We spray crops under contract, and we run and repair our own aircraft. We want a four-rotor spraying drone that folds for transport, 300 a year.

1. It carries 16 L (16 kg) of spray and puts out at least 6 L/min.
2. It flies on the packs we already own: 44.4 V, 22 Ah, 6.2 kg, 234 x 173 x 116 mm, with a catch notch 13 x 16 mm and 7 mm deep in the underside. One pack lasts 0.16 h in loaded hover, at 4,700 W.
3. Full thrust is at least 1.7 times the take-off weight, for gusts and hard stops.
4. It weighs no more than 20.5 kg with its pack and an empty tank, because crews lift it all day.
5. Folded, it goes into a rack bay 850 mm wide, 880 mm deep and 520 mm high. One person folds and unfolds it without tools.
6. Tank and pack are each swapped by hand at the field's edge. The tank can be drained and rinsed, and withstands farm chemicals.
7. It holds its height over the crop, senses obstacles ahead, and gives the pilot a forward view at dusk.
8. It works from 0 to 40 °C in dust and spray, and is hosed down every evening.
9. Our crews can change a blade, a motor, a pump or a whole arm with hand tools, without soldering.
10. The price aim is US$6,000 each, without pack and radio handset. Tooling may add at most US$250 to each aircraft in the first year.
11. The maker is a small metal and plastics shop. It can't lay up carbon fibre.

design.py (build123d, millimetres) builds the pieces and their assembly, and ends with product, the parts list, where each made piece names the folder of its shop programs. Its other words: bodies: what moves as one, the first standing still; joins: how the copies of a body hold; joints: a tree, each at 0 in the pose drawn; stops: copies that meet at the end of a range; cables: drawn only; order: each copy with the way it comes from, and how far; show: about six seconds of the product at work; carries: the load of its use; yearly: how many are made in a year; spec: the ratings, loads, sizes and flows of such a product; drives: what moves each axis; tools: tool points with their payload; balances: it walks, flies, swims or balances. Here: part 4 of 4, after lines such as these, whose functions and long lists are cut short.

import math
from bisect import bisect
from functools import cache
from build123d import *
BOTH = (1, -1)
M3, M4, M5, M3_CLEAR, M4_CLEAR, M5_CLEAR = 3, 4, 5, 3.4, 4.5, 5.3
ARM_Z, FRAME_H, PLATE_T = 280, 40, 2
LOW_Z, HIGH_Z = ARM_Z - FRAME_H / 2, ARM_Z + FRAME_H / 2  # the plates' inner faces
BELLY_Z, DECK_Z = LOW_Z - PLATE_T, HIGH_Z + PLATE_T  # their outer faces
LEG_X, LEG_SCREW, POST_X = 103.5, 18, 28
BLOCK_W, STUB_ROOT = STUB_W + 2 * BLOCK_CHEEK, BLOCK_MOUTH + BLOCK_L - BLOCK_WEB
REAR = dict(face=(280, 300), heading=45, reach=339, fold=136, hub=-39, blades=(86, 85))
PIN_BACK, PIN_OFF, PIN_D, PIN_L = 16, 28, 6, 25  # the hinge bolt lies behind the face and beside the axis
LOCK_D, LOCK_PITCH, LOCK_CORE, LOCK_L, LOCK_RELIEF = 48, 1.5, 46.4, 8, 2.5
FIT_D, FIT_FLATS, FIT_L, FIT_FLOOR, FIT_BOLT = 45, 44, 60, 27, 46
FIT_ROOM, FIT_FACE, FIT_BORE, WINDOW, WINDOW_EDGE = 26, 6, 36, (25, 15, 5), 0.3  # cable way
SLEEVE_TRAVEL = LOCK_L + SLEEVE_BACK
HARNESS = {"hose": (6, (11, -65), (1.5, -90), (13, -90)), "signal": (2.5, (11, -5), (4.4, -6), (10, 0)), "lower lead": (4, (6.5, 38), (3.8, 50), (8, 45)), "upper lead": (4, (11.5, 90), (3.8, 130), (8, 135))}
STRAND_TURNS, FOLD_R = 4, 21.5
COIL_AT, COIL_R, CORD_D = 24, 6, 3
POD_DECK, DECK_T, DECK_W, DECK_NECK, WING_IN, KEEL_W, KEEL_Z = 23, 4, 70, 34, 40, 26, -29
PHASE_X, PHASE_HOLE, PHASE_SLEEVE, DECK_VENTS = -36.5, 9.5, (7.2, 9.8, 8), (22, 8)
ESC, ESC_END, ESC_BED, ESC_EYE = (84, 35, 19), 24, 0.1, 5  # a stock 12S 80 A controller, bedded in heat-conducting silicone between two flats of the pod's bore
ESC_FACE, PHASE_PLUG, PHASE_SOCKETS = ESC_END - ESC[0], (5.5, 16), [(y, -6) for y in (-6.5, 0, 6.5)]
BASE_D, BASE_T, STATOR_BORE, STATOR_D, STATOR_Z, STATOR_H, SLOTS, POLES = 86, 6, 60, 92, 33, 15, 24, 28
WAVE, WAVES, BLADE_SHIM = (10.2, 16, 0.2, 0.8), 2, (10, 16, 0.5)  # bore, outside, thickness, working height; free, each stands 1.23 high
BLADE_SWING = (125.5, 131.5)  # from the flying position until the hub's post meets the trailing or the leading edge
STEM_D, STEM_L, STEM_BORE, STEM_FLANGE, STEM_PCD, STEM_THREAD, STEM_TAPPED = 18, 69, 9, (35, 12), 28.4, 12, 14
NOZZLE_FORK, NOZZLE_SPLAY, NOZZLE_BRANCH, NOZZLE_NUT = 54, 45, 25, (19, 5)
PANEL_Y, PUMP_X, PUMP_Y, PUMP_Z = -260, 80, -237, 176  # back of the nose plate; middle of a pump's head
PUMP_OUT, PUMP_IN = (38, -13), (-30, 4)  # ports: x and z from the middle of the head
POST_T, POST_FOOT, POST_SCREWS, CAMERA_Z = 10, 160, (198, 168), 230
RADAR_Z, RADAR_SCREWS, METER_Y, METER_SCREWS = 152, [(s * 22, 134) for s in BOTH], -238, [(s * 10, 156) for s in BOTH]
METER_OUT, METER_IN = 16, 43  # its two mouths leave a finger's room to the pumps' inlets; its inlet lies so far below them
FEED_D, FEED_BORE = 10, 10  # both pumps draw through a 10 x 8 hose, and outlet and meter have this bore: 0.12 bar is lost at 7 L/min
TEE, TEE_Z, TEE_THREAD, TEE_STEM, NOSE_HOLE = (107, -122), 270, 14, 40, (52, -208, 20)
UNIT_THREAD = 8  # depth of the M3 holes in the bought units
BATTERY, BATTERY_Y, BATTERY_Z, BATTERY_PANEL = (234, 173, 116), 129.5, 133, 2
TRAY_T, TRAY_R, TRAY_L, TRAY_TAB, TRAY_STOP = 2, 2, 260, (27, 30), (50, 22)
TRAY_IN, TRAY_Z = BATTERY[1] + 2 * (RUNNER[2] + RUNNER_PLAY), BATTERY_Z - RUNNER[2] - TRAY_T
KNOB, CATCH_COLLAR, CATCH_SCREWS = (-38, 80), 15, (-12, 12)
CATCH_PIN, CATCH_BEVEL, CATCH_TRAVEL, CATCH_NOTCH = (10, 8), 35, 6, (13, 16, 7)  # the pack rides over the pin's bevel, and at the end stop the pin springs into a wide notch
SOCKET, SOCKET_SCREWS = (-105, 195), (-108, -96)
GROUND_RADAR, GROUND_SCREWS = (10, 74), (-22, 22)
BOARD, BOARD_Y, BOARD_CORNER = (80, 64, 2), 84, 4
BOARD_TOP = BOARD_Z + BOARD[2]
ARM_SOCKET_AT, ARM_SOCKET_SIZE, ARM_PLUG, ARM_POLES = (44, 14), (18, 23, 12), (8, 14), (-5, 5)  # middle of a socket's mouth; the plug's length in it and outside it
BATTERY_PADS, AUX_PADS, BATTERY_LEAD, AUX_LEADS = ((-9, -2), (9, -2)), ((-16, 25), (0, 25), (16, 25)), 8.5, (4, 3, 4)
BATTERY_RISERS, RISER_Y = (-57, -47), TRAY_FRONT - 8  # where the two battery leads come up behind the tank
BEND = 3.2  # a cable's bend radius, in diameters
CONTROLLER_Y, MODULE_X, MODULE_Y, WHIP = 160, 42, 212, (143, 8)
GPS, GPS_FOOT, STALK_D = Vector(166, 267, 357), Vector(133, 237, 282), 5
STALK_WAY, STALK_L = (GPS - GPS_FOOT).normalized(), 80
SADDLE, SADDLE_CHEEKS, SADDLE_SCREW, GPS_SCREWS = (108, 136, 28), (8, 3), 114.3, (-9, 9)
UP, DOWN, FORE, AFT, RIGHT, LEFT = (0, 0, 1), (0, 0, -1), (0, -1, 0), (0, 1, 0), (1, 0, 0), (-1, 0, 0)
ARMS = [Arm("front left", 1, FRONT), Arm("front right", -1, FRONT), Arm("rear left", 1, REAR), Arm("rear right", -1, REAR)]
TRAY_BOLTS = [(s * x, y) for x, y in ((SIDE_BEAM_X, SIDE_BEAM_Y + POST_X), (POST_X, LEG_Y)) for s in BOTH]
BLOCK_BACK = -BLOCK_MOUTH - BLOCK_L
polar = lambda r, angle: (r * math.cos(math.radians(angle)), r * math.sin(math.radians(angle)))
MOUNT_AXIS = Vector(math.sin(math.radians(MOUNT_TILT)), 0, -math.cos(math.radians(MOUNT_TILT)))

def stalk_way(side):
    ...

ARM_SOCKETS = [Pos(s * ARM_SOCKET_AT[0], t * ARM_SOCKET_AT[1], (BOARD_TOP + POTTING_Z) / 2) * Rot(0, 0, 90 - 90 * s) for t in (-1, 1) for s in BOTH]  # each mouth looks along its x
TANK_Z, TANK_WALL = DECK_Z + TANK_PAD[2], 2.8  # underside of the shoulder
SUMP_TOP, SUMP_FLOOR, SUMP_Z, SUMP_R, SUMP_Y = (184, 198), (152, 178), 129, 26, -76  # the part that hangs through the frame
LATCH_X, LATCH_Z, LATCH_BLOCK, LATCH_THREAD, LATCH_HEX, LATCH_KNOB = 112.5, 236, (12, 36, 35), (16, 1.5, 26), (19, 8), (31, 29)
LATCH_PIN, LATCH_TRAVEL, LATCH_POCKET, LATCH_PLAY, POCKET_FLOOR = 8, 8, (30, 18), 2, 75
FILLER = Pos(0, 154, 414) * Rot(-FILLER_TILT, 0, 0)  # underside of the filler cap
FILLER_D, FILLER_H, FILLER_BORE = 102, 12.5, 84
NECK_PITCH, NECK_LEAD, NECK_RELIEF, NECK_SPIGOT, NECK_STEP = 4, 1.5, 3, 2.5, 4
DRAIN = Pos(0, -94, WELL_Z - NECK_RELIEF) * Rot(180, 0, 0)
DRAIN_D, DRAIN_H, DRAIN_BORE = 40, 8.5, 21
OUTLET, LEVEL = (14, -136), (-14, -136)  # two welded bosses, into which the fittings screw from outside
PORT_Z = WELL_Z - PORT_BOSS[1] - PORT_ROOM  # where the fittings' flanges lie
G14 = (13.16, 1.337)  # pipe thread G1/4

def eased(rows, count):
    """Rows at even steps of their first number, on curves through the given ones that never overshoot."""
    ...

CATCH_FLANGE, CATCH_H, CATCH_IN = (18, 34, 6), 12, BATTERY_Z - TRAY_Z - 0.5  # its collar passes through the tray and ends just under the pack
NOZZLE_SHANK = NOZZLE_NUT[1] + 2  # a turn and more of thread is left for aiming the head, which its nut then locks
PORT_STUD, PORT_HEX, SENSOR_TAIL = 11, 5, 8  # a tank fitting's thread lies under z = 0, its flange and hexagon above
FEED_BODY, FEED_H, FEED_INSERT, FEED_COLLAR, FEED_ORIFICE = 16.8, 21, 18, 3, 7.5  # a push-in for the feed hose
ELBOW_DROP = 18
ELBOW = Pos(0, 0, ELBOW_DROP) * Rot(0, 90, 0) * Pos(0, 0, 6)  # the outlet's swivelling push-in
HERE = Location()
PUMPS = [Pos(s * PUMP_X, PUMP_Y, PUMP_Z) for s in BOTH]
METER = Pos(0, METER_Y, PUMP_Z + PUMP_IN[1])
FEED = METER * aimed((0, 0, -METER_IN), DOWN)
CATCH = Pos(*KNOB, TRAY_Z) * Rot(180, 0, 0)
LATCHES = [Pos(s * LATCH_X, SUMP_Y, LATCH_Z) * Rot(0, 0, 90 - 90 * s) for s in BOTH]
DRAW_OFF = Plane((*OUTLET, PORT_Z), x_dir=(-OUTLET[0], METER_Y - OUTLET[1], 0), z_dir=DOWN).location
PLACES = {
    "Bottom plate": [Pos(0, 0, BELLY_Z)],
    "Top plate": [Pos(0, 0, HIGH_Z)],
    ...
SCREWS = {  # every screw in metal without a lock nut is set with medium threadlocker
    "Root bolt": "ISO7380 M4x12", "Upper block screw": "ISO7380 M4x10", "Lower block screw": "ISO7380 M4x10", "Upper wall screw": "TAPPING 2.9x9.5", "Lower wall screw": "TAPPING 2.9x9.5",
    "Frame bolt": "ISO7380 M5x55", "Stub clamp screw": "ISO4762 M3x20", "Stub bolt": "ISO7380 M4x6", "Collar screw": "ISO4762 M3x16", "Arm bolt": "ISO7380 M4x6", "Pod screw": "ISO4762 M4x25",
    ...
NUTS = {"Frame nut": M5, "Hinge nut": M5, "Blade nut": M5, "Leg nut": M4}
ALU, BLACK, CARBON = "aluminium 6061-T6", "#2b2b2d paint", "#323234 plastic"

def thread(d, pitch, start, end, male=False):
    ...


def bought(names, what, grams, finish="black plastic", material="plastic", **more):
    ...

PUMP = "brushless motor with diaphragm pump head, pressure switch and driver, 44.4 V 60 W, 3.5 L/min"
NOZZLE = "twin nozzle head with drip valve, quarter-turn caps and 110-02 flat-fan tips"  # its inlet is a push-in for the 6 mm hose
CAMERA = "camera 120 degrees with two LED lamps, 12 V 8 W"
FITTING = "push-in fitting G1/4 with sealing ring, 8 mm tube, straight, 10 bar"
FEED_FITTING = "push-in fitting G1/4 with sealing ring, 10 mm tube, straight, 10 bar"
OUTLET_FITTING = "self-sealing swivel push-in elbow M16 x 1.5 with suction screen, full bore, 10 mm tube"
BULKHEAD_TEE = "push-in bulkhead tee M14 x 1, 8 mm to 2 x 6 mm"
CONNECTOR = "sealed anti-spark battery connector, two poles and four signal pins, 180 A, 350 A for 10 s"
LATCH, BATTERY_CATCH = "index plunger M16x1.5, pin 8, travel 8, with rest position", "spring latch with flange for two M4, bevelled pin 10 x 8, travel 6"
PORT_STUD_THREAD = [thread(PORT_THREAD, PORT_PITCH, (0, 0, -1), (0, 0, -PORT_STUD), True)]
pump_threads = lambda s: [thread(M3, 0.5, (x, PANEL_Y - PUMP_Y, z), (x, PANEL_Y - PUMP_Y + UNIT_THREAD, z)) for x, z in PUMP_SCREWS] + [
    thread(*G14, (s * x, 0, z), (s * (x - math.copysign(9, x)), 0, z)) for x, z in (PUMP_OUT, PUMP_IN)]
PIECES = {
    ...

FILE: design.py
    **bought("Hinge bush", "flanged plain bush 6 x 8 x 6, flange 12, plastic", 0.3, "dark grey plastic", "bearing plastic"),
    **bought("Speed controller", "potted brushless speed controller 44.4 V 80 A, 84 x 35 x 19, with position lamps, three phase sockets and 1 m supply and signal leads", 185),
    **bought("Phase plug", "insulated bullet plug 4 mm, 90 A", 1.5), **bought("Arm socket", "sealed keyed board socket, two poles, 90 A, right-angled", 9, "yellow plastic"),
    **bought("Arm plug", "sealed keyed cable plug, two poles, 90 A, with latch", 7, "yellow plastic"), **bought("Potting", "two-part polyurethane potting compound, poured", 62, "dark grey plastic", "polyurethane"),
    **bought("Nozzle nut", "lock nut M12 x 1", 1.5, threads=[thread(STEM_THREAD, 1, (0, 0, 0), (0, 0, NOZZLE_NUT[1]))]),
    **bought("Nozzle body", NOZZLE, 36, threads=[thread(STEM_THREAD, 1, (0, 0, -NOZZLE_SHANK), (0, 0, STEM_THREAD), True)]), **bought("Nozzle cap", NOZZLE, 7, "#c8281e plastic"),
    **bought("Left pump", PUMP, 290, threads=pump_threads(1)), **bought("Right pump", PUMP, 290, threads=pump_threads(-1)), **bought("Pump rotor", PUMP, 60, "steel", "steel"),
    **bought("Hose fitting", FITTING, 22, "nickel", "brass", threads=[thread(*G14, (0, 0, 0), (0, 0, -7), True)]), **bought("Fitting collar", FITTING, 0.4, "#2a28b0 plastic"),
    **bought("Feed fitting", FEED_FITTING, 28, "nickel", "brass", threads=[thread(*G14, (0, 0, 0), (0, 0, -7), True)]), **bought("Feed collar", FEED_FITTING, 0.6, "#2a28b0 plastic"),
    **bought("Tank outlet", OUTLET_FITTING, 18, material="acetal (POM)", threads=PORT_STUD_THREAD), **bought("Outlet collar", OUTLET_FITTING, 0.6, "#2a28b0 plastic"),
    **bought("Flow meter", "turbine flow meter 5 V with two push-in outlets, bore 10, 0.5 to 15 L/min", 45, threads=[thread(*G14, (0, 0, -METER_IN), (0, 0, 9 - METER_IN))] + [
        thread(M3, 0.5, (x, PANEL_Y - METER_Y, z - METER.position.Z), (x, PANEL_Y - METER_Y + UNIT_THREAD, z - METER.position.Z)) for x, z in METER_SCREWS]),
    **bought("Hose tee", BULKHEAD_TEE, 12, threads=[thread(TEE_THREAD, 1, (0, 0, LOW_Z - TEE_Z), (0, 0, -TEE_STEM), True)]), **bought("Tee collar", BULKHEAD_TEE, 0.4, "#2a28b0 plastic"),
    **bought("Tee nut", "bulkhead nut M14 x 1", 2, threads=[thread(TEE_THREAD, 1, (0, 0, 0), (0, 0, 4))]),
    **bought("Obstacle radar", "24 GHz obstacle radar 12 V 2 W", 110, "#38383a plastic", threads=[thread(M3, 0.5, (x, z - RADAR_Z, 0), (x, z - RADAR_Z, UNIT_THREAD)) for x, z in RADAR_SCREWS]),
    **bought("Ground radar", "24 GHz terrain radar 12 V 2 W", 70, threads=[thread(M3, 0.5, (x, 0, 0), (x, 0, UNIT_THREAD)) for x in GROUND_SCREWS]),
    **bought("Camera bar", CAMERA, 95, threads=[thread(M3, 0.5, (s * POST_X, 0, 0), (s * POST_X, 0, UNIT_THREAD)) for s in BOTH]), **bought("Lamp lens", CAMERA, 2, "#e4e8dc plastic"),
    **bought("Battery", "smart lithium battery pack in a hard case, 12S 44.4 V 22 Ah, with fuse, protection circuit, thermistor and CAN data", 6200, "#2f5560 plastic"),
    **bought("Power socket", CONNECTOR, 25, threads=[thread(M3, 0.5, (x - SOCKET[0], 0, 0), (x - SOCKET[0], -UNIT_THREAD, 0)) for x in SOCKET_SCREWS]), **bought("Power plug", CONNECTOR, 25),
    **bought("Catch body", BATTERY_CATCH, 28, BLACK, "zinc", threads=[thread(M4, 0.7, (0, y, 0), (0, y, CATCH_FLANGE[2])) for y in CATCH_SCREWS]), **bought("Catch pin", BATTERY_CATCH, 18, material="hardened steel pin with a PA6 knob"),
    **bought("Latch body", LATCH, 35, "zinc steel", "zinc steel", threads=[thread(*LATCH_THREAD[:2], (0, 0, -1), (0, 0, -LATCH_THREAD[2]), True)]), **bought("Latch pin", LATCH, 35, material="hardened steel pin with a PA6 knob"),
    **bought("Flight controller", "agricultural flight controller 5 V 3 W, damped sensors, IP67", 87, "dark grey paint", "aluminium"), **bought("Receiver", "2.4 GHz radio and video receiver 12 V 3 W, IP67", 30),
    **bought("Power module", "potted step-down power module 44.4 V to 12 V 3 A and 5 V 3 A, with fuse and voltage sensing", 41, "dark grey paint", "aluminium"),
    **bought("GPS aerial", "satellite receiver with compass, 5 V 0.5 W", 28, "white plastic", threads=[thread(M3, 0.5, (0, y, 0), (0, y, 6)) for y in GPS_SCREWS]),
    **bought("Whip aerial", "2.4 GHz whip aerial with SMA bulkhead", 12, threads=[thread(6.35, 0.706, (0, 0, 0), (0, 0, 9), True)]),
    **bought("Whip nut", "SMA panel nut 1/4-36", 0.5, "brass", "brass", threads=[thread(6.35, 0.706, (0, 0, 0), (0, 0, 2))]),
    **bought("Level sensor", "optical level sensor M16 x 1.5 with plug-in lead, 5 V", 10, threads=PORT_STUD_THREAD),
    **bought("Strainer", "filler strainer basket 83 mm with mesh", 20, "white plastic", "PP"),
    **{name: {"bought": size, "finish": "blackened steel" if name == "Blade bolt" else "stainless steel"} for name, size in SCREWS.items()},
    **{name: {"bought": f"ISO10511 M{d}", "finish": "stainless steel"} for name, d in NUTS.items()},
}


def share(name, k=0, of=1):
    """The names of the copies of a piece that belong to the k-th of several like assemblies."""
    each = len(PLACES[name]) // of
    return [f"{name}-{k * each + i + 1}" for i in range(each)]


def on_arm(k, *names):
    return [copy for name in names for copy in share(name, k, 4)]


def place_of(copy):
    name, _, number = copy.rpartition("-")
    return PLACES[name][int(number) - 1]


def toward(place, way):
    """A direction of that place in the product."""
    return [round(v, 6) for v in (place * Pos(way)).position - place.position]


def put(names, way=UP, travel=60, seen=HERE, **more):
    """One step: these copies arrive from that side of the place seen."""
    return [{"put": names, "from": toward(seen, way), "travel": travel, **more}]


def fit(names, way=UP, travel=None):
    """Steps for copies that each arrive along a direction of their own, a screw along its axis."""
    steps = {}
    for copy in names:
        name = copy.rpartition("-")[0]
        far = travel or (float(SCREWS[name].rpartition("x")[2]) + 4 if name in SCREWS else 14)
        steps.setdefault((*(round(v, 5) + 0.0 for v in toward(place_of(copy), way)), far), []).append(copy)
    return [{"put": group, "from": list(key[:3]), "travel": key[3]} for key, group in steps.items()]


every = lambda *names: [copy for name in names for copy in share(name)]
first = lambda names: [{"put": names}]
group = lambda name, steps: [{"group": name, "steps": steps}]
fitting = lambda i: [f"Hose fitting-{i}", f"Fitting collar-{i}"]
tube_of = lambda k: f"{'Front' if k < 2 else 'Rear'} tube-{k % 2 + 1}"


def blades_of(k):
    return share("CCW blade" if ARMS[k].spin > 0 else "CW blade", k // 2, 2)


BODIES = {"frame": ["Bottom plate-1"], "tank": every("Tank", "Filler neck", "Drain neck", "Port boss", "Tank outlet", "Outlet collar", "Level sensor", "Port gasket", "Strainer"),
          "filler cap": every("Filler cap", "Filler gasket", "Vent valve"), "drain cap": every("Drain cap", "Drain gasket"),
          "left latch": ["Latch pin-1"], "right latch": ["Latch pin-2"], "battery": every("Battery"), "battery catch": every("Catch pin")}
SPREAD = {f"{a.name} fold": -a.hand * a.end["fold"] for a in ARMS}
JOINTS = [
    {"name": "tank lift", "type": "slide", "on": "frame", "moves": "tank", "at": [0, SUMP_Y, TANK_Z], "axis": UP, "range": [0, 230], "comes_out": True,
     "after": {**SPREAD, "left latch": LATCH_TRAVEL, "right latch": LATCH_TRAVEL}, "holds_by": ["Latch pin-1", "Tank-1"]},
    *({"name": side + " latch", "type": "slide", "on": "frame", "moves": side + " latch", "at": place.position, "axis": toward(place, RIGHT), "range": [0, LATCH_TRAVEL]} for side, place in zip(("left", "right"), LATCHES)),
    {"name": "battery", "type": "slide", "on": "frame", "moves": "battery", "at": [0, BATTERY_Y, BATTERY_Z], "axis": LEFT, "range": [0, TRAY_L], "comes_out": True,
     "after": {**SPREAD, "battery catch": CATCH_TRAVEL}, "holds_by": ["Catch pin-1", "Battery-1"]},
    {"name": "battery catch", "type": "slide", "on": "frame", "moves": "battery catch", "at": CATCH.position, "axis": DOWN, "range": [0, CATCH_TRAVEL]},
    {"name": "filler cap", "type": "screw", "on": "tank", "moves": "filler cap", "at": FILLER.position, "axis": toward(FILLER, UP), "pitch": NECK_PITCH, "range": [0, 360 * (FILLER_H + 1) / NECK_PITCH], "comes_out": True},
    {"name": "drain cap", "type": "screw", "on": "tank", "moves": "drain cap", "at": DRAIN.position, "axis": DOWN, "pitch": NECK_PITCH, "range": [0, 360 * (DRAIN_H + 1) / NECK_PITCH], "comes_out": True},
]
STOPS = [{"joint": "tank lift", "at": 0, "between": ["Tank-1", "Tank pad-1"]}, {"joint": "battery", "at": 0, "between": ["Battery-1", "Battery tray-1"]}]
JOINS, DRIVES, ORDER, LOCKED, FLYING = [], [], [], {}, {}
for k, a in enumerate(ARMS):
    one = lambda *names: on_arm(k, *names)
    fold, lock, rotor = (f"{a.name} {what}" for what in ("fold", "lock", "rotor"))
    opened = SPREAD[fold]
    LOCKED[lock + ".slide"], LOCKED[lock + ".turn"] = SLEEVE_TRAVEL, 360 * LOCK_L / LOCK_PITCH
    clear = {f"{ARMS[k + 2].name} fold": -ARMS[k + 2].hand * REAR["fold"]} if a.front else {}  # the rear arms lie outside the front ones
    BODIES[a.name + " arm"] = [tube_of(k), one("Window liner")[1]] + one("Keel sleeve", "Hose grommet", "Arm fitting", "Hinge bush", "Sleeve ring", "Clamp collar", "Collar screw", "Arm bolt", "Tube nut", "Motor pod", "Pod screw", "Pod rivet", "Speed controller", "Phase plug",
                                                 "Lamp dome", "Motor base", "Motor screw", "Phase sleeve", "Stator", "Windings", "Bearing outer", "Nozzle stem", "Stem screw", "Nozzle body", "Nozzle nut", "Nozzle cap")
    BODIES[a.name + " sleeve"] = one("Lock sleeve")
    BODIES[rotor] = one("Rotor cap", "Magnet ring", "Rotor shaft", "Rotor shim", "Rotor circlip", "Bearing inner", "Hub base", "Hub screw", "Blade bush", "Wave washer", "Blade shim", "Blade washer", "Hub cap", "Blade bolt", "Blade nut")
    JOINTS += [
        # The hinge nut squeezes the fork on the bushes' flanges: about 3 N m of friction keeps a folded arm in place
        {"name": fold, "type": "hinge", "on": "frame", "moves": a.name + " arm", "at": a.pin.position, "axis": UP, "range": sorted((0, opened)), "after": clear, "holds_by": [one("Hinge bush")[1], *one("Stub fitting")]},
        {"name": lock, "type": "turn-slide", "on": a.name + " arm", "moves": a.name + " sleeve", "at": a.arm.position, "axis": toward(a.arm, LEFT), "range": [0, SLEEVE_TRAVEL], "after": {**clear, fold: opened},
         "holds_by": one("Sleeve ring", "Lock sleeve")},
    ]
    STOPS += [{"joint": fold, "at": opened, "between": one("Arm fitting", "Stub fitting")}, {"joint": lock + ".slide", "at": 0, "between": one("Lock sleeve", "Clamp collar")},
              {"joint": lock + ".slide", "at": SLEEVE_TRAVEL, "between": one("Lock sleeve", "Arm fitting")}]
    flying = {f"{a.name} blade {i + 1}": angle for i, angle in enumerate(a.spread)}
    FLYING.update(flying)
    JOINTS.append({"name": rotor, "type": "hinge", "on": a.name + " arm", "moves": rotor, "at": a.pod.position, "axis": UP, "after": {**clear, fold: opened, **flying}})
    for i, (name, angle) in enumerate(flying.items()):
        vane, eye, bush = BODIES[name] = [blades_of(k)[i], one("Root insert")[i], one("Root bearing")[i]]
        JOINS += [[vane, eye, "overmould"], [bush, eye, "press"]]
        ORDER += group(name, first([eye]) + put([vane], UP, 20) + put([bush], UP, 15))
        JOINTS.append({"name": name, "type": "hinge", "on": rotor, "moves": name, "at": a.blades[i].position, "axis": UP, "range": [angle + s * BLADE_SWING[s == a.spin] for s in (-1, 1)],
                       "after": {**clear, fold: opened, **{other: v for other, v in flying.items() if other != name}}, "holds_by": [one("Blade washer")[2 * i + 1], one("Root insert")[i]]})
    DRIVES.append({"joint": rotor, "by": one("Stator", "Magnet ring"), "rated": 4.3, "peak": 7.6, "speed": 24000})  # 0.095 N m an ampere at 45 and 80 A; 4000 rpm
    JOINS += [[*pair, "glue"] for pair in (one("Arm stub", "Root block"), one("Arm stub", "Stub fitting"), [tube_of(k), *one("Arm fitting")], one("Stator", "Motor base"), one("Magnet ring", "Rotor cap"))]  # epoxy
    JOINS += [[*pair, "glue"] for pair in (one("Speed controller", "Motor pod"), one("Lamp dome", "Motor pod"))]  # silicone, which peels off for service
    JOINS += [[*pair, "glue"] for pair in zip(one("Window liner"), one("Stub fitting", "Arm fitting"))] + [[copy, tube_of(k), "press"] for copy in one("Tube nut")]
    JOINS += [[tube_of(k), *one("Motor pod"), "clamp"], [*one("Clamp collar", "Arm fitting"), "clamp"], [*one("Rotor shaft", "Rotor cap"), "press"], [*one("Pod rivet"), tube_of(k), "stake"]]
    JOINS += [[copy, *one(seat), "press"] for name, seat in (("Hinge bush", "Arm fitting"), ("Bearing outer", "Motor base"), ("Phase sleeve", "Motor base"), ("Hose grommet", "Nozzle stem"), ("Phase plug", "Speed controller"),
                                                            ("Keel sleeve", "Motor pod"), ("Root liner", "Root block")) for copy in one(name)]
    JOINS += [[copy, *one("Rotor shaft"), "glue"] for copy in one("Bearing inner")]  # low-strength retaining compound, so the bell pulls off by hand
    JOINS += [[f"Arm socket-{k + 1}", "Power board-1", "solder"], [f"Arm plug-{k + 1}", f"Arm socket-{k + 1}", "press"]]
    # The shim is picked to leave 0.05 of end play; it is drawn at its nominal size
    bearing = lambda i: [one("Bearing outer")[i], one("Bearing inner")[i]]
    ORDER += group(a.name + " stub", first(one("Stub fitting")) + put(one("Window liner")[:1], RIGHT, 12, a.stub) + put(one("Arm stub"), LEFT, 45, a.stub) + put(one("Root block"), LEFT, 50, a.stub)
                   + fit(one("Root bolt", "Stub bolt", "Stub clamp screw")))
    # Each finished bell is balanced to G6.3 with putty in the cap's recess
    ORDER += group(a.name + " bell", first(one("Rotor cap")) + put(one("Magnet ring"), DOWN, 25) + put(one("Rotor shaft"), UP, 45) + put(one("Rotor shim"), DOWN, 35))
    ORDER += group(a.name + " motor", first(one("Motor base")) + put(bearing(0), DOWN, 15) + put(bearing(1), UP, 15) + put(one("Stator", "Windings"), UP, 30) + put(one("Phase sleeve"), DOWN, 15)
                   + put([f"@{a.name} bell"], UP, 40) + put(one("Rotor circlip"), DOWN, 10))
    # The hose is pushed into the nozzle head before that is screwed in; unscrewed, the head draws it out far enough to be released
    ORDER += group(a.name + " nozzle", first(one("Nozzle body", "Nozzle cap")) + put(one("Nozzle nut"), UP, 25))
    ORDER += group(a.name + " stem", first(one("Nozzle stem")) + put(one("Hose grommet"), UP, 15))
    ORDER += group(a.name + " hub", first(one("Hub base")) + fit(one("Blade nut")))
    # The pod is wired while both its ends are open: hose and phase leads are laid in, the controller slides in between them behind its own leads, and the phase plugs go in under the dome
    ORDER += group(a.name + " pod", first(one("Motor pod")) + put(one("Keel sleeve"), DOWN, 15) + put([f"@{a.name} motor"], UP, 20) + fit(one("Motor screw")) + put(one("Speed controller"), RIGHT, 110, a.arm) + fit(one("Phase plug"))
                   + fit(one("Lamp dome")) + put([f"@{a.name} stem"], DOWN, 20) + fit(one("Stem screw")) + put([f"@{a.name} nozzle"], DOWN, 20) + put([f"@{a.name} hub"], UP, 20) + fit(one("Hub screw")))
    ORDER += group(a.name + " tube", first([tube_of(k)]) + [{"put": [copy], "path": [[0, 0, -4 * s], toward(a.arm, (-45, 0, 0))]} for copy, s in zip(one("Tube nut"), BOTH)])
    ORDER += group(a.name + " outer arm", first(one("Arm fitting")) + put(one("Window liner")[1:], LEFT, 30, a.arm) + fit(one("Hinge bush"), UP, 30) + put(one("Sleeve ring"), RIGHT, 55, a.arm)
                   + put(one("Lock sleeve"), RIGHT, 75, a.arm) + put(one("Clamp collar"), RIGHT, 35, a.arm) + put([f"@{a.name} tube"], RIGHT, 50, a.arm) + fit(one("Arm bolt", "Collar screw"))
                   + put([f"@{a.name} pod"], RIGHT, 50, a.arm) + fit(one("Pod screw")) + fit(one("Pod rivet"), UP, 20))
for k, side in enumerate(("left", "right")):
    BODIES[side + " pump"] = [f"Pump rotor-{k + 1}"]
    JOINTS.append({"name": side + " pump", "type": "hinge", "on": "frame", "moves": side + " pump", "at": PUMPS[k].position, "axis": UP})
    DRIVES.append({"joint": side + " pump", "by": [f"{side.title()} pump-1", f"Pump rotor-{k + 1}"], "rated": 0.13, "peak": 0.3, "speed": 21000})
    two = lambda *names: [copy for name in names for copy in share(name, k, 2)]
    ORDER += group(side + " leg", first(two("Landing frame")) + [{"put": [copy], "along": two("Landing frame")[0]} for copy in two("Skid foot")] + fit(two("Foot screw"))
                   + fit(two("Leg mount"), -MOUNT_AXIS, 35) + fit(two("Leg bolt")) + fit(two("Leg nut")))
    JOINS += [[copy, *two("Landing frame"), how] for name, how in (("Skid foot", "press"), ("Leg mount", "glue")) for copy in two(name)]
    foot = f"{side.title()} aerial foot-1"
    JOINS += [[foot, *two("Aerial stalk"), "glue"], [*two("Aerial stalk", "Aerial head"), "glue"]]
    ORDER += group(side + " aerial", first(two("Aerial head")) + fit(two("GPS aerial")) + fit(two("Aerial screw")))
    ORDER += group(side + " mast", first([foot]) + fit(two("Aerial stalk"), UP, 20) + put([f"@{side} aerial"], stalk_way(BOTH[k]), 25))
    ORDER += group(side + " pump set", first([f"{side.title()} pump-1", f"Pump rotor-{k + 1}"]) + [step for i in (k + 1, k + 3) for step in fit(fitting(i), UP, 10)])
JOINS += [[copy, seat, "glue"] for name, seat in (("Battery runner", "Battery tray-1"), ("Battery buffer", "Bottom plate-1"), ("Tank pad", "Top plate-1"), ("Tank seat", "Top plate-1"), ("Damping pad", "Bottom plate-1")) for copy in share(name)]
JOINS += [[f"Damping pad-{i + 1}", unit + "-1", "glue"] for i, unit in enumerate(("Flight controller", "Flight controller", "Receiver", "Power module"))]
JOINS += [["Potting-1", "Board case-1", "glue"], ["Potting-1", "Power board-1", "glue"], ["Filler gasket-1", "Filler cap-1", "press"], ["Drain gasket-1", "Drain cap-1", "press"]]
JOINS += [[copy, "Power board-1", "solder"] for copy in share("Fuse holder")]
JOINS += [[copy, "Tank-1", "weld"] for copy in every("Filler neck", "Drain neck", "Port boss")]
JOINS += [[copy, seat, "press"] for name, seat in (("Cover nut", "Top plate-1"), ("Side nut", "Bottom plate-1")) for copy in share(name)]  # pressed in with epoxy
JOINS += [[copy, "Bottom plate-1", "snap"] for copy in share("Nose grommet")] + [["Vent valve-1", "Filler cap-1", "snap"]]
# The pumps are pushed on to the meter's two short hoses from either side, and the three then go on the nose plate together
ORDER += group("meter set", first(every("Flow meter")) + fit(every("Feed fitting", "Feed collar")))
ORDER += group("nose", first(every("Nose plate")) + put(every("Nose post"), AFT, 20) + fit(every("Post screw")) + put(["@left pump set", "@meter set", "@right pump set"], AFT, 45) + fit(every("Pump screw", "Meter screw"))
               + put(every("Obstacle radar"), FORE, 20) + fit(every("Radar screw")) + put(every("Camera bar", "Lamp lens"), UP, 40) + fit(every("Camera screw")))
ORDER += group("tray", first(every("Battery tray")) + fit(every("Battery runner")) + fit(every("Catch body", "Catch pin")) + fit(every("Catch screw")) + put(every("Ground radar"), DOWN, 20) + fit(every("Ground radar screw"))
               + put(every("Power socket", "Power plug"), FORE, 20) + fit(every("Socket screw")))
for cap in ("Drain", "Filler"):
    ORDER += group(cap.lower() + " cap", first([cap + " cap-1"]) + fit([cap + " gasket-1"] + ["Vent valve-1"] * (cap == "Filler"), DOWN, 20))
ORDER += group("outlet", first(every("Tank outlet", "Outlet collar")) + put(["Port gasket-1"], UP, 30)) + group("sensor", first(every("Level sensor")) + put(["Port gasket-2"], UP, 30))
ORDER += group("full tank", first(every("Tank")) + fit(every("Filler neck", "Drain neck", "Port boss")) + put(["@sensor", "@outlet"], DOWN, 30) + put(["@drain cap"], UP, 20, DRAIN)
               + fit(every("Strainer"), UP, 60) + put(["@filler cap"], UP, 25, FILLER))
ORDER += group("deck", first(every("Top plate")) + fit(every("Cover nut")))
# Battery leads and the three fused leads are soldered in before the board is potted
ORDER += group("wired board", first(every("Power board")) + put(every("Arm socket", "Fuse holder"), UP, 10))
ORDER += group("power unit", first(every("Board case")) + put(["@wired board"], UP, 25) + [{"put": every("Potting"), "in_place": "poured"}] + fit(every("Fuse"), UP, 25) + fit(every("Fuse cap")))
ORDER += first(every("Bottom plate")) + fit(every("Side nut", "Nose grommet")) + put(every("Battery buffer", "Latch block"), DOWN, 15) + fit(every("Latch screw")) + fit(every("Latch body", "Latch pin"), UP, 40)
ORDER += put([f"@{a.name} stub" for a in ARMS], UP, 50) + fit(every("Lower block screw")) + put(every("Nose wall"), UP, 50) + fit(every("Lower wall screw"))
ORDER += put(["@power unit"], UP, 45) + fit(every("Case screw")) + put(every("Damping pad"), UP, 45)
ORDER += put(every("Flight controller", "Receiver", "Power module"), UP, 45) + put(every("Hose tee", "Tee collar"), UP, 75) + fit(every("Tee nut"), UP, 35) + put(every("Whip aerial"), DOWN, 20) + fit(every("Whip nut"))
ORDER += put(["@left leg", "@right leg"], DOWN, 30) + fit(every("Leg screw")) + put(every("Truss beam"), UP, 50)
ORDER += put(["@deck"], UP, 30) + fit(every("Upper block screw", "Upper wall screw")) + put(["@nose"], DOWN, 60) + fit(every("Frame bolt", "Side bolt")) + put(["@tray"], DOWN, 40)
ORDER += [{"put": [copy], "path": [[0, 0, -14], [math.copysign(140, x), 0, 0]]} for copy, (x, _) in zip(every("Frame nut"), TRAY_BOLTS[:2])] + fit(every("Frame nut")[2:])
ORDER += put(every("Battery"), LEFT, 270, aside={"Catch pin-1": [0, 0, -CATCH_TRAVEL]}) + put(["@left mast"], RIGHT, 30) + put(["@right mast"], LEFT, 30) + fit(every("Saddle screw"))
# Each arm brings its own harness: a draw cord pulls it straight through the stub, and it is plugged into board, flight controller and tee through the hatches and the tank's opening
# The root liner is then slipped over it, with the arm folded, and pressed home
for k, a in enumerate(ARMS):
    ORDER += put([f"@{a.name} outer arm"], (0, a.hand, 0), 60, a.stub) + put(on_arm(k, "Hinge bolt"), UP, 45)
    ORDER += [{"put": [f"Arm plug-{k + 1}"], "path": [[a.side * (ARM_PLUG[0] + 1), 0, 0], [0, 0, 16], [-a.side * 20, 0, 0], [0, 0, 30]]}]
    ORDER += [{"put": on_arm(k, "Root liner"), "path": [toward(a.stub, (-5, 0, 0)), [-a.side * 30, 0, 0], [0, 40 if a.front else -160, 0], [-a.side * 30, 0, 0], [0, 0, 50]]}]
ORDER += fit(every("Hinge washer")) + fit(every("Hinge nut")) + put(every("Bay cover"), UP, 15) + fit(every("Cover screw")) + fit(every("Tank seat"), FORE, 20) + put(every("Tank pad"), UP, 10)
ORDER += put(["@full tank"], UP, 230, aside={f"Latch pin-{k + 1}": [s * LATCH_TRAVEL, 0, 0] for k, s in enumerate(BOTH)}) + put(every("Blade bush"), UP, 20)
ORDER += [step for i in range(WAVES) for step in put(every("Wave washer")[i::WAVES], UP, 20)] + put(every("Blade shim"), UP, 20) + put(every("Blade washer")[::2], UP, 20)
# The two blades of a rotor are a pair, balanced to 12 g mm; their bolts are tightened solid, to 5 N m, and nothing is adjusted
ORDER += [step for a in ARMS for i in (2, 1) for step in put([f"@{a.name} blade {i}"], UP, 40)]
ORDER += put(every("Blade washer")[1::2], UP, 20) + put(every("Hub cap"), UP, 20) + fit(every("Blade bolt"))


def lead(d, corners, body="frame", seen=HERE):
    """Points and directions of a cable that runs straight between corners and bends round them at a little over three diameters."""
    points = [(seen * Pos(*c)).position for c in corners]
    ways = [(b - a).normalized() for a, b in zip(points, points[1:])]
    marks = [(points[0], ways[0])]
    for at, a, b in zip(points[1:], ways, ways[1:]):
        reach = BEND * d * math.tan(math.radians(a.get_angle(b)) / 2)
        marks += [(at - a * reach, a), (at + b * reach, b)]
    marks.append((points[-1], ways[-1]))
    kept = [m for m, before in zip(marks, [None] + marks) if not before or (m[0] - before[0]).length > 1]
    return [[body, [round(v, 2) for v in at], [round(v, 3) for v in way]] for at, way in kept]


def cable(d, through, finish="black rubber"):
    return {"d": d, "finish": finish, "through": through}

def along_arm(a, member, start, turn_x):
    """From the frame through root liner and stub, stranded round the fold and along the coil in the tube, to the speed controller's face."""
    d, root, laid, last = HARNESS[member]
    fold = math.radians(a.end["fold"])
    centre, arc = PIN_OFF - PIN_BACK / math.tan(fold / 2), round(FOLD_R * fold)  # the bundle bends about a point in the stub's face
    off, face = centre - FOLD_R, arc + 2 * PIN_BACK
    end = face + a.end["reach"] + ESC_FACE
    twist = lambda s: laid[1] + 360 * STRAND_TURNS * (s + FIT_L) / (end - 20 + FIT_L)
    # Rows along the bundle, from the stub's face: its offset toward the hinge, and this member's radius and angle about it
    rows = [(BLOCK_BACK, 0, *root), (-STUB_ROOT + 5, 0, *root), (-FIT_L - 60, off, *laid), (-FIT_L - 20, off, *laid)] + [(s, off, laid[0], twist(s)) for s in (20 - FIT_L, 0, face + FIT_FACE + 2)]
    rows += [(s, 0, COIL_R, twist(s)) for s in (face + COIL_AT + 30, end - 46)] + [(end - 3 + k, 0, last[0], last[1] + 360 * STRAND_TURNS) for k in (0, 3)]

    fine = eased(rows, end - BLOCK_BACK + 1)

    def point(s):
        _, shift, r, angle = fine[min(s, end) - BLOCK_BACK]
        y, z = polar(r, angle)
        swung = a.stub * Pos(0, a.hand * centre) * Rot(0, 0, a.hand * a.end["fold"] * s / arc) * Pos(0, -a.hand * centre)
        return ((a.stub * Pos(s, 0) if s < 0 else swung if s < arc else a.arm * Pos(s - face, 0)) * Pos(0, a.hand * (shift + y), z)).position

    marks = [[body, [round(v, 2) for v in point(s)], [round(v, 3) for v in (point(s + 1) - point(s - 1)).normalized()]]
             for body, stations in (("frame", range(-220, 21, 10)), (a.name + " arm", [*range(arc - 20, end - 4, 10), end])) for s in stations]
    back, way = point(BLOCK_BACK), Vector(toward(a.stub, RIGHT))
    entry = back + way * ((a.side * turn_x - back.X) / way.X)  # where it turns into the stub's line
    return lead(d, [(a.side * p[0], *p[1:]) for p in start] + [tuple(entry), tuple(back)]) + marks


# Supply rails
#   44.4 V, 106 A in hover, 180 A rated and 320 A for seconds: battery with its fuse, anti-spark plug (the isolator), two 6 AWG leads, potted power board.
#     From the board's four sealed sockets: two 12 AWG leads to each 80 A speed controller, and three 14 AWG phase leads on to its motor.
#     From three soldered leads, each behind a slow 5 A fuse in a holder: a two-core lead to each pump (1.4 A, 3.2 at most) and to the power module.
#     The small plugs at the ends of these and of the signal leads are not drawn
#   12 V, 3 A from the power module: camera and lamps, both radars, receiver.
#   5 V, 3 A from the power module: flight controller, and through it both satellite receivers, flow meter and level sensor.
# The flight controller sends a throttle signal to each speed controller and pump. The motors have no brake or encoder; the radio disarms them.
# It reads the pack's charge and heat over the connector's signal pins, and the rail's voltage from the power module, and lands when either is low.
CABLES, CHANNEL = [], TEE[0]
for a, socket in zip(ARMS, ARM_SOCKETS):
    x, mid, level = ARM_SOCKET_AT[0] + ARM_PLUG[1], BOARD_Y + socket.position.Y, socket.position.Z
    height = lambda member: ARM_Z + polar(*HARNESS[member][1])[1]
    for member, pole, behind in zip(("upper lead", "lower lead"), ARM_POLES[::-1], (20, 13)):
        y = mid + pole
        start = [(x, y, level)] + ([(x + 8, y, level), (CHANNEL, y, height(member))] if a.front else [(y - behind, y, level)])
        CABLES.append(cable(HARNESS[member][0], along_arm(a, member, start, CHANNEL if a.front else y - behind + 22)))
    y = CONTROLLER_Y - (12 if a.front else 16)
    start = [(36, y, 273)] + ([(76, y, 273), (76, 110, 293), (CHANNEL + 4, 70, 290), (CHANNEL + 4, -80, height("signal"))] if a.front else [(60, y, 270), (98, 118, 274)])
    CABLES.append(cable(HARNESS["signal"][0], along_arm(a, "signal", start, CHANNEL + (4 if a.front else 6))))
    start = [(CHANNEL, TEE[1] + (-10 if a.front else 10), TEE_Z)]
    d, *_, (low, _) = HARNESS["hose"]
    CABLES.append(cable(d, along_arm(a, "hose", start, CHANNEL) + lead(d, [(ESC_FACE, 0, -low), (0, 0, -low), (0, 0, KEEL_Z - STEM_L + 4)], a.name + " arm", a.pod)[1:], "black plastic"))
    CABLES.append(cable(CORD_D, lead(CORD_D, [(COIL_AT + 20, 0, 0), (a.end["reach"] + ESC_FACE - ESC_EYE, 0, 0)], a.name + " arm", a.arm), "black fabric"))  # the shock cord
    for (y, z), (dx, dy) in zip(PHASE_SOCKETS, ((-1, -1.7), (1.8, 0), (-1, 1.7))):
        turn, over = ESC_END + PHASE_PLUG[1] / 2 + 10, ESC[2] / 2 + 3 + dx  # they turn round in the dome, and run back over the controller
        corners = [(turn - 10, y, z), (turn, y, z), (turn, 2 * dy, z + 21), (PHASE_X + dx, dy, over), (PHASE_X + dx, dy, STATOR_Z - 2.6)]
        CABLES.append(cable(3, lead(3, corners, a.name + " arm", a.pod)))
inboard, outboard, panel = SOCKET[0] + 15, SOCKET[0] - 45, BATTERY_PANEL - BATTERY[0] / 2
for (x, y), up, z, finish in zip(BATTERY_PADS, BATTERY_RISERS, (1, -9), ("red rubber", "black rubber")):
    level, z = BOARD_TOP + BEND * BATTERY_LEAD, SOCKET[1] + z
    CABLES.append(cable(BATTERY_LEAD, lead(BATTERY_LEAD, [(inboard, RISER_Y, z), (up, RISER_Y, z), (up, RISER_Y, level), (x, BOARD_Y + y, level), (x, BOARD_Y + y, BOARD_TOP)]), finish))
    CABLES.append(cable(BATTERY_LEAD, lead(BATTERY_LEAD, [(outboard, RISER_Y - 1, z), (outboard - 28, RISER_Y - 1, z), (outboard - 28, 84, z - 26), (panel, 84, z - 26)])))
z = SOCKET[1] + 9  # the pack's data lead, to the plug and from the socket on to the flight controller
CABLES.append(cable(3, lead(3, [(outboard, RISER_Y - 1, z), (outboard - 28, RISER_Y - 1, z), (outboard - 28, 84, z - 26), (panel, 84, z - 26)])))
CABLES.append(cable(3, lead(3, [(inboard, RISER_Y, z), (-69, RISER_Y, z), (-69, RISER_Y, 287), (-50, 84, 287), (-30, CONTROLLER_Y - 10, 290), (-30, CONTROLLER_Y - 10, 280)])))
level = PORT_Z - ELBOW_DROP
elbow = lambda along: tuple((DRAW_OFF * ELBOW * Pos(0, 0, along)).position)
CABLES.append(cable(FEED_D, lead(FEED_D, [elbow(FEED_H - FEED_INSERT), elbow(30), (0, METER_Y, level - 15), (0, METER_Y, FEED.position.Z - FEED_H + FEED_INSERT)]), "clear"))
for s in BOTH:
    side = lambda corners: [(s * x, y, z) for x, y, z in corners]
    inlet, outlet, (hole_x, hole_y, _) = PUMP_Z + PUMP_IN[1], PUMP_Z + PUMP_OUT[1], NOSE_HOLE
    CABLES.append(cable(8, lead(8, side([(METER_OUT - 10, METER_Y, inlet), (PUMP_X + PUMP_IN[0] - 4, PUMP_Y, inlet)])), "clear"))
    CABLES.append(cable(8, lead(8, side([(PUMP_X + PUMP_OUT[0] + 4, PUMP_Y, outlet), (172, PUMP_Y, outlet), (150, -185, 178), (*TEE, 196), (*TEE, TEE_Z - TEE_STEM + 14)])), "clear"))
    forward = lambda z, dx: [(CHANNEL - 6, 50, z), (CHANNEL - 6, -160, z), (hole_x + dx, hole_y, z)]
    x, y = AUX_PADS[0 if s < 0 else 2]
    CABLES.append(cable(4, lead(4, [(x, BOARD_Y + y, BOARD_TOP), (x, BOARD_Y + y, 296)] + side([(80, BOARD_Y + y, 296)] + forward(296, 4) + [(hole_x + 4, hole_y, 222), (PUMP_X - 14, PUMP_Y + 15, 222)]))))
    CABLES.append(cable(2, lead(2, side([(36, CONTROLLER_Y - 4, 276), (84, CONTROLLER_Y - 4, 276), (84, 110, 285), (CHANNEL - 6, 50, 273)] + forward(280, 0)[1:] + [(hole_x, hole_y, 214), (PUMP_X - 15, PUMP_Y + 14, 214)]))))
    behind = (Vector(AFT) - STALK_WAY * STALK_WAY.Y).normalized() * (STALK_D / 2 + 1.6)  # the satellite receiver's own lead is tied behind its stalk
    mast = [GPS + (0, 16, 0), GPS + (0, 16, 0) - STALK_WAY * 8, GPS_FOOT + behind + STALK_WAY * 56, GPS_FOOT + behind + STALK_WAY * 26]
    CABLES.append(cable(3, lead(3, side([*map(tuple, mast), (128, 254, 288), (73, 254, ARM_Z), (73, 228, ARM_Z), (76, CONTROLLER_Y + 16, 272), (36, CONTROLLER_Y + 16, 272)]))))
    CABLES.append(cable(1.6, lead(1.6, side([(*WHIP, BELLY_Z + 9), (*WHIP, 286), (WHIP[0] - 8, -17, 288), (112, -17, 288), (92, 60, 287), (70, 180, 292)]) + [(MODULE_X + 8 * s, MODULE_Y - 6, 292), (MODULE_X + 8 * s, MODULE_Y - 6, 277)])))
signal = lambda s, z, dx, dy, end: cable(2.5, lead(2.5, [(s * x, y, h) for x, y, h in [(36, CONTROLLER_Y - dy, 268), (88 - dy, CONTROLLER_Y - dy - 14, 268), (88 - dy, 110, z - 20), (CHANNEL - 9, 60, z - 20), (CHANNEL - 9, 20, z), (CHANNEL - 9, -162, z), (NOSE_HOLE[0] + dx, NOSE_HOLE[1] + dy, z), (NOSE_HOLE[0] + dx, NOSE_HOLE[1] + dy, end[0][2])] + end]))
CABLES += [
    signal(1, 284, -4, 3, [(12, -238, CAMERA_Z), (12, PANEL_Y, CAMERA_Z)]),  # camera and lamps
    signal(-1, 284, -4, 3, [(0, -232, 206), (0, PANEL_Y + 4, 198), (0, PANEL_Y - 14, 194)]),  # obstacle radar
    signal(-1, 288, -3, -4, [(4, -212, 168), (0, METER_Y + 13, 168)]),  # flow meter
    signal(1, 288, -3, -4, [(-2, -182, 200), (-2, -176, 88), (*LEVEL, 88), (*LEVEL, PORT_Z - SENSOR_TAIL)]),  # level sensor
    cable(2.5, lead(2.5, [(36, CONTROLLER_Y + 6, 277), (68, CONTROLLER_Y + 6, 277), (68, 32, 277), (68, 32, TRAY_Z - 8), (68, GROUND_RADAR[1], TRAY_Z - 8), (GROUND_RADAR[0] + 35, GROUND_RADAR[1], TRAY_Z - 8)])),  # ground radar
    cable(3, lead(3, [(0, BOARD_Y + AUX_PADS[1][1], BOARD_TOP), (0, BOARD_Y + AUX_PADS[1][1], 290), (-MODULE_X, MODULE_Y, 290), (-MODULE_X, MODULE_Y, 277)])),  # 44.4 V to the power module
    cable(3, lead(3, [(-24, MODULE_Y - 17, 270), (-24, CONTROLLER_Y + 24, 270)])),  # 5 V, 12 V and the sensed voltage to the flight controller
    cable(3, lead(3, [(24, MODULE_Y - 17, 270), (24, CONTROLLER_Y + 24, 270)])),  # receiver to flight controller
    cable(3, lead(3, [(28 - MODULE_X, MODULE_Y, 270), (MODULE_X - 28, MODULE_Y, 270)])),  # 12 V to the receiver
]
turns = lambda n: {**{f"{a.name} rotor": 360 * n * a.spin for a in ARMS}, "left pump": 360 * n, "right pump": 360 * n}

product = {
    "name": "Folding 16 litre crop-spraying quadcopter",
    "yearly": 300,
    "pieces": PIECES,
    "bodies": BODIES,
    "joins": JOINS,
    "joints": JOINTS,
    "stops": STOPS,
    "drives": DRIVES,
    "tools": [{"on": "Tank-1", "at": [0, -30, TANK_Z], "payload_kg": 16}],
    "balances": True,
    "cables": CABLES,
    "order": ORDER,
    "show": [
        {"move": {name: v for name, v in SPREAD.items() if name.startswith("rear")}, "seconds": 1},
        {"move": {name: v for name, v in SPREAD.items() if name.startswith("front")}, "seconds": 1},
        {"move": {**LOCKED, **FLYING}, "seconds": 1.2},
        {"light": True, "seconds": 0.3},
        {"move": turns(5), "seconds": 3, "steady": True},
    ],
    "carries": [{"on": ["Tank-1"], "newtons": 157}],
    "spec": {"size": [720, 780, None], "grams": 20500, "volts": 44.4, "watts": 4700, "run_hours": 0.16,
             "flows": [{"of": "water", "bar": 0.03, "in": (FILLER * Pos(0, 0, 5)).position, "out": (DRAW_OFF * ELBOW * Pos(0, 0, 8)).position, "bore": 8}]},
}
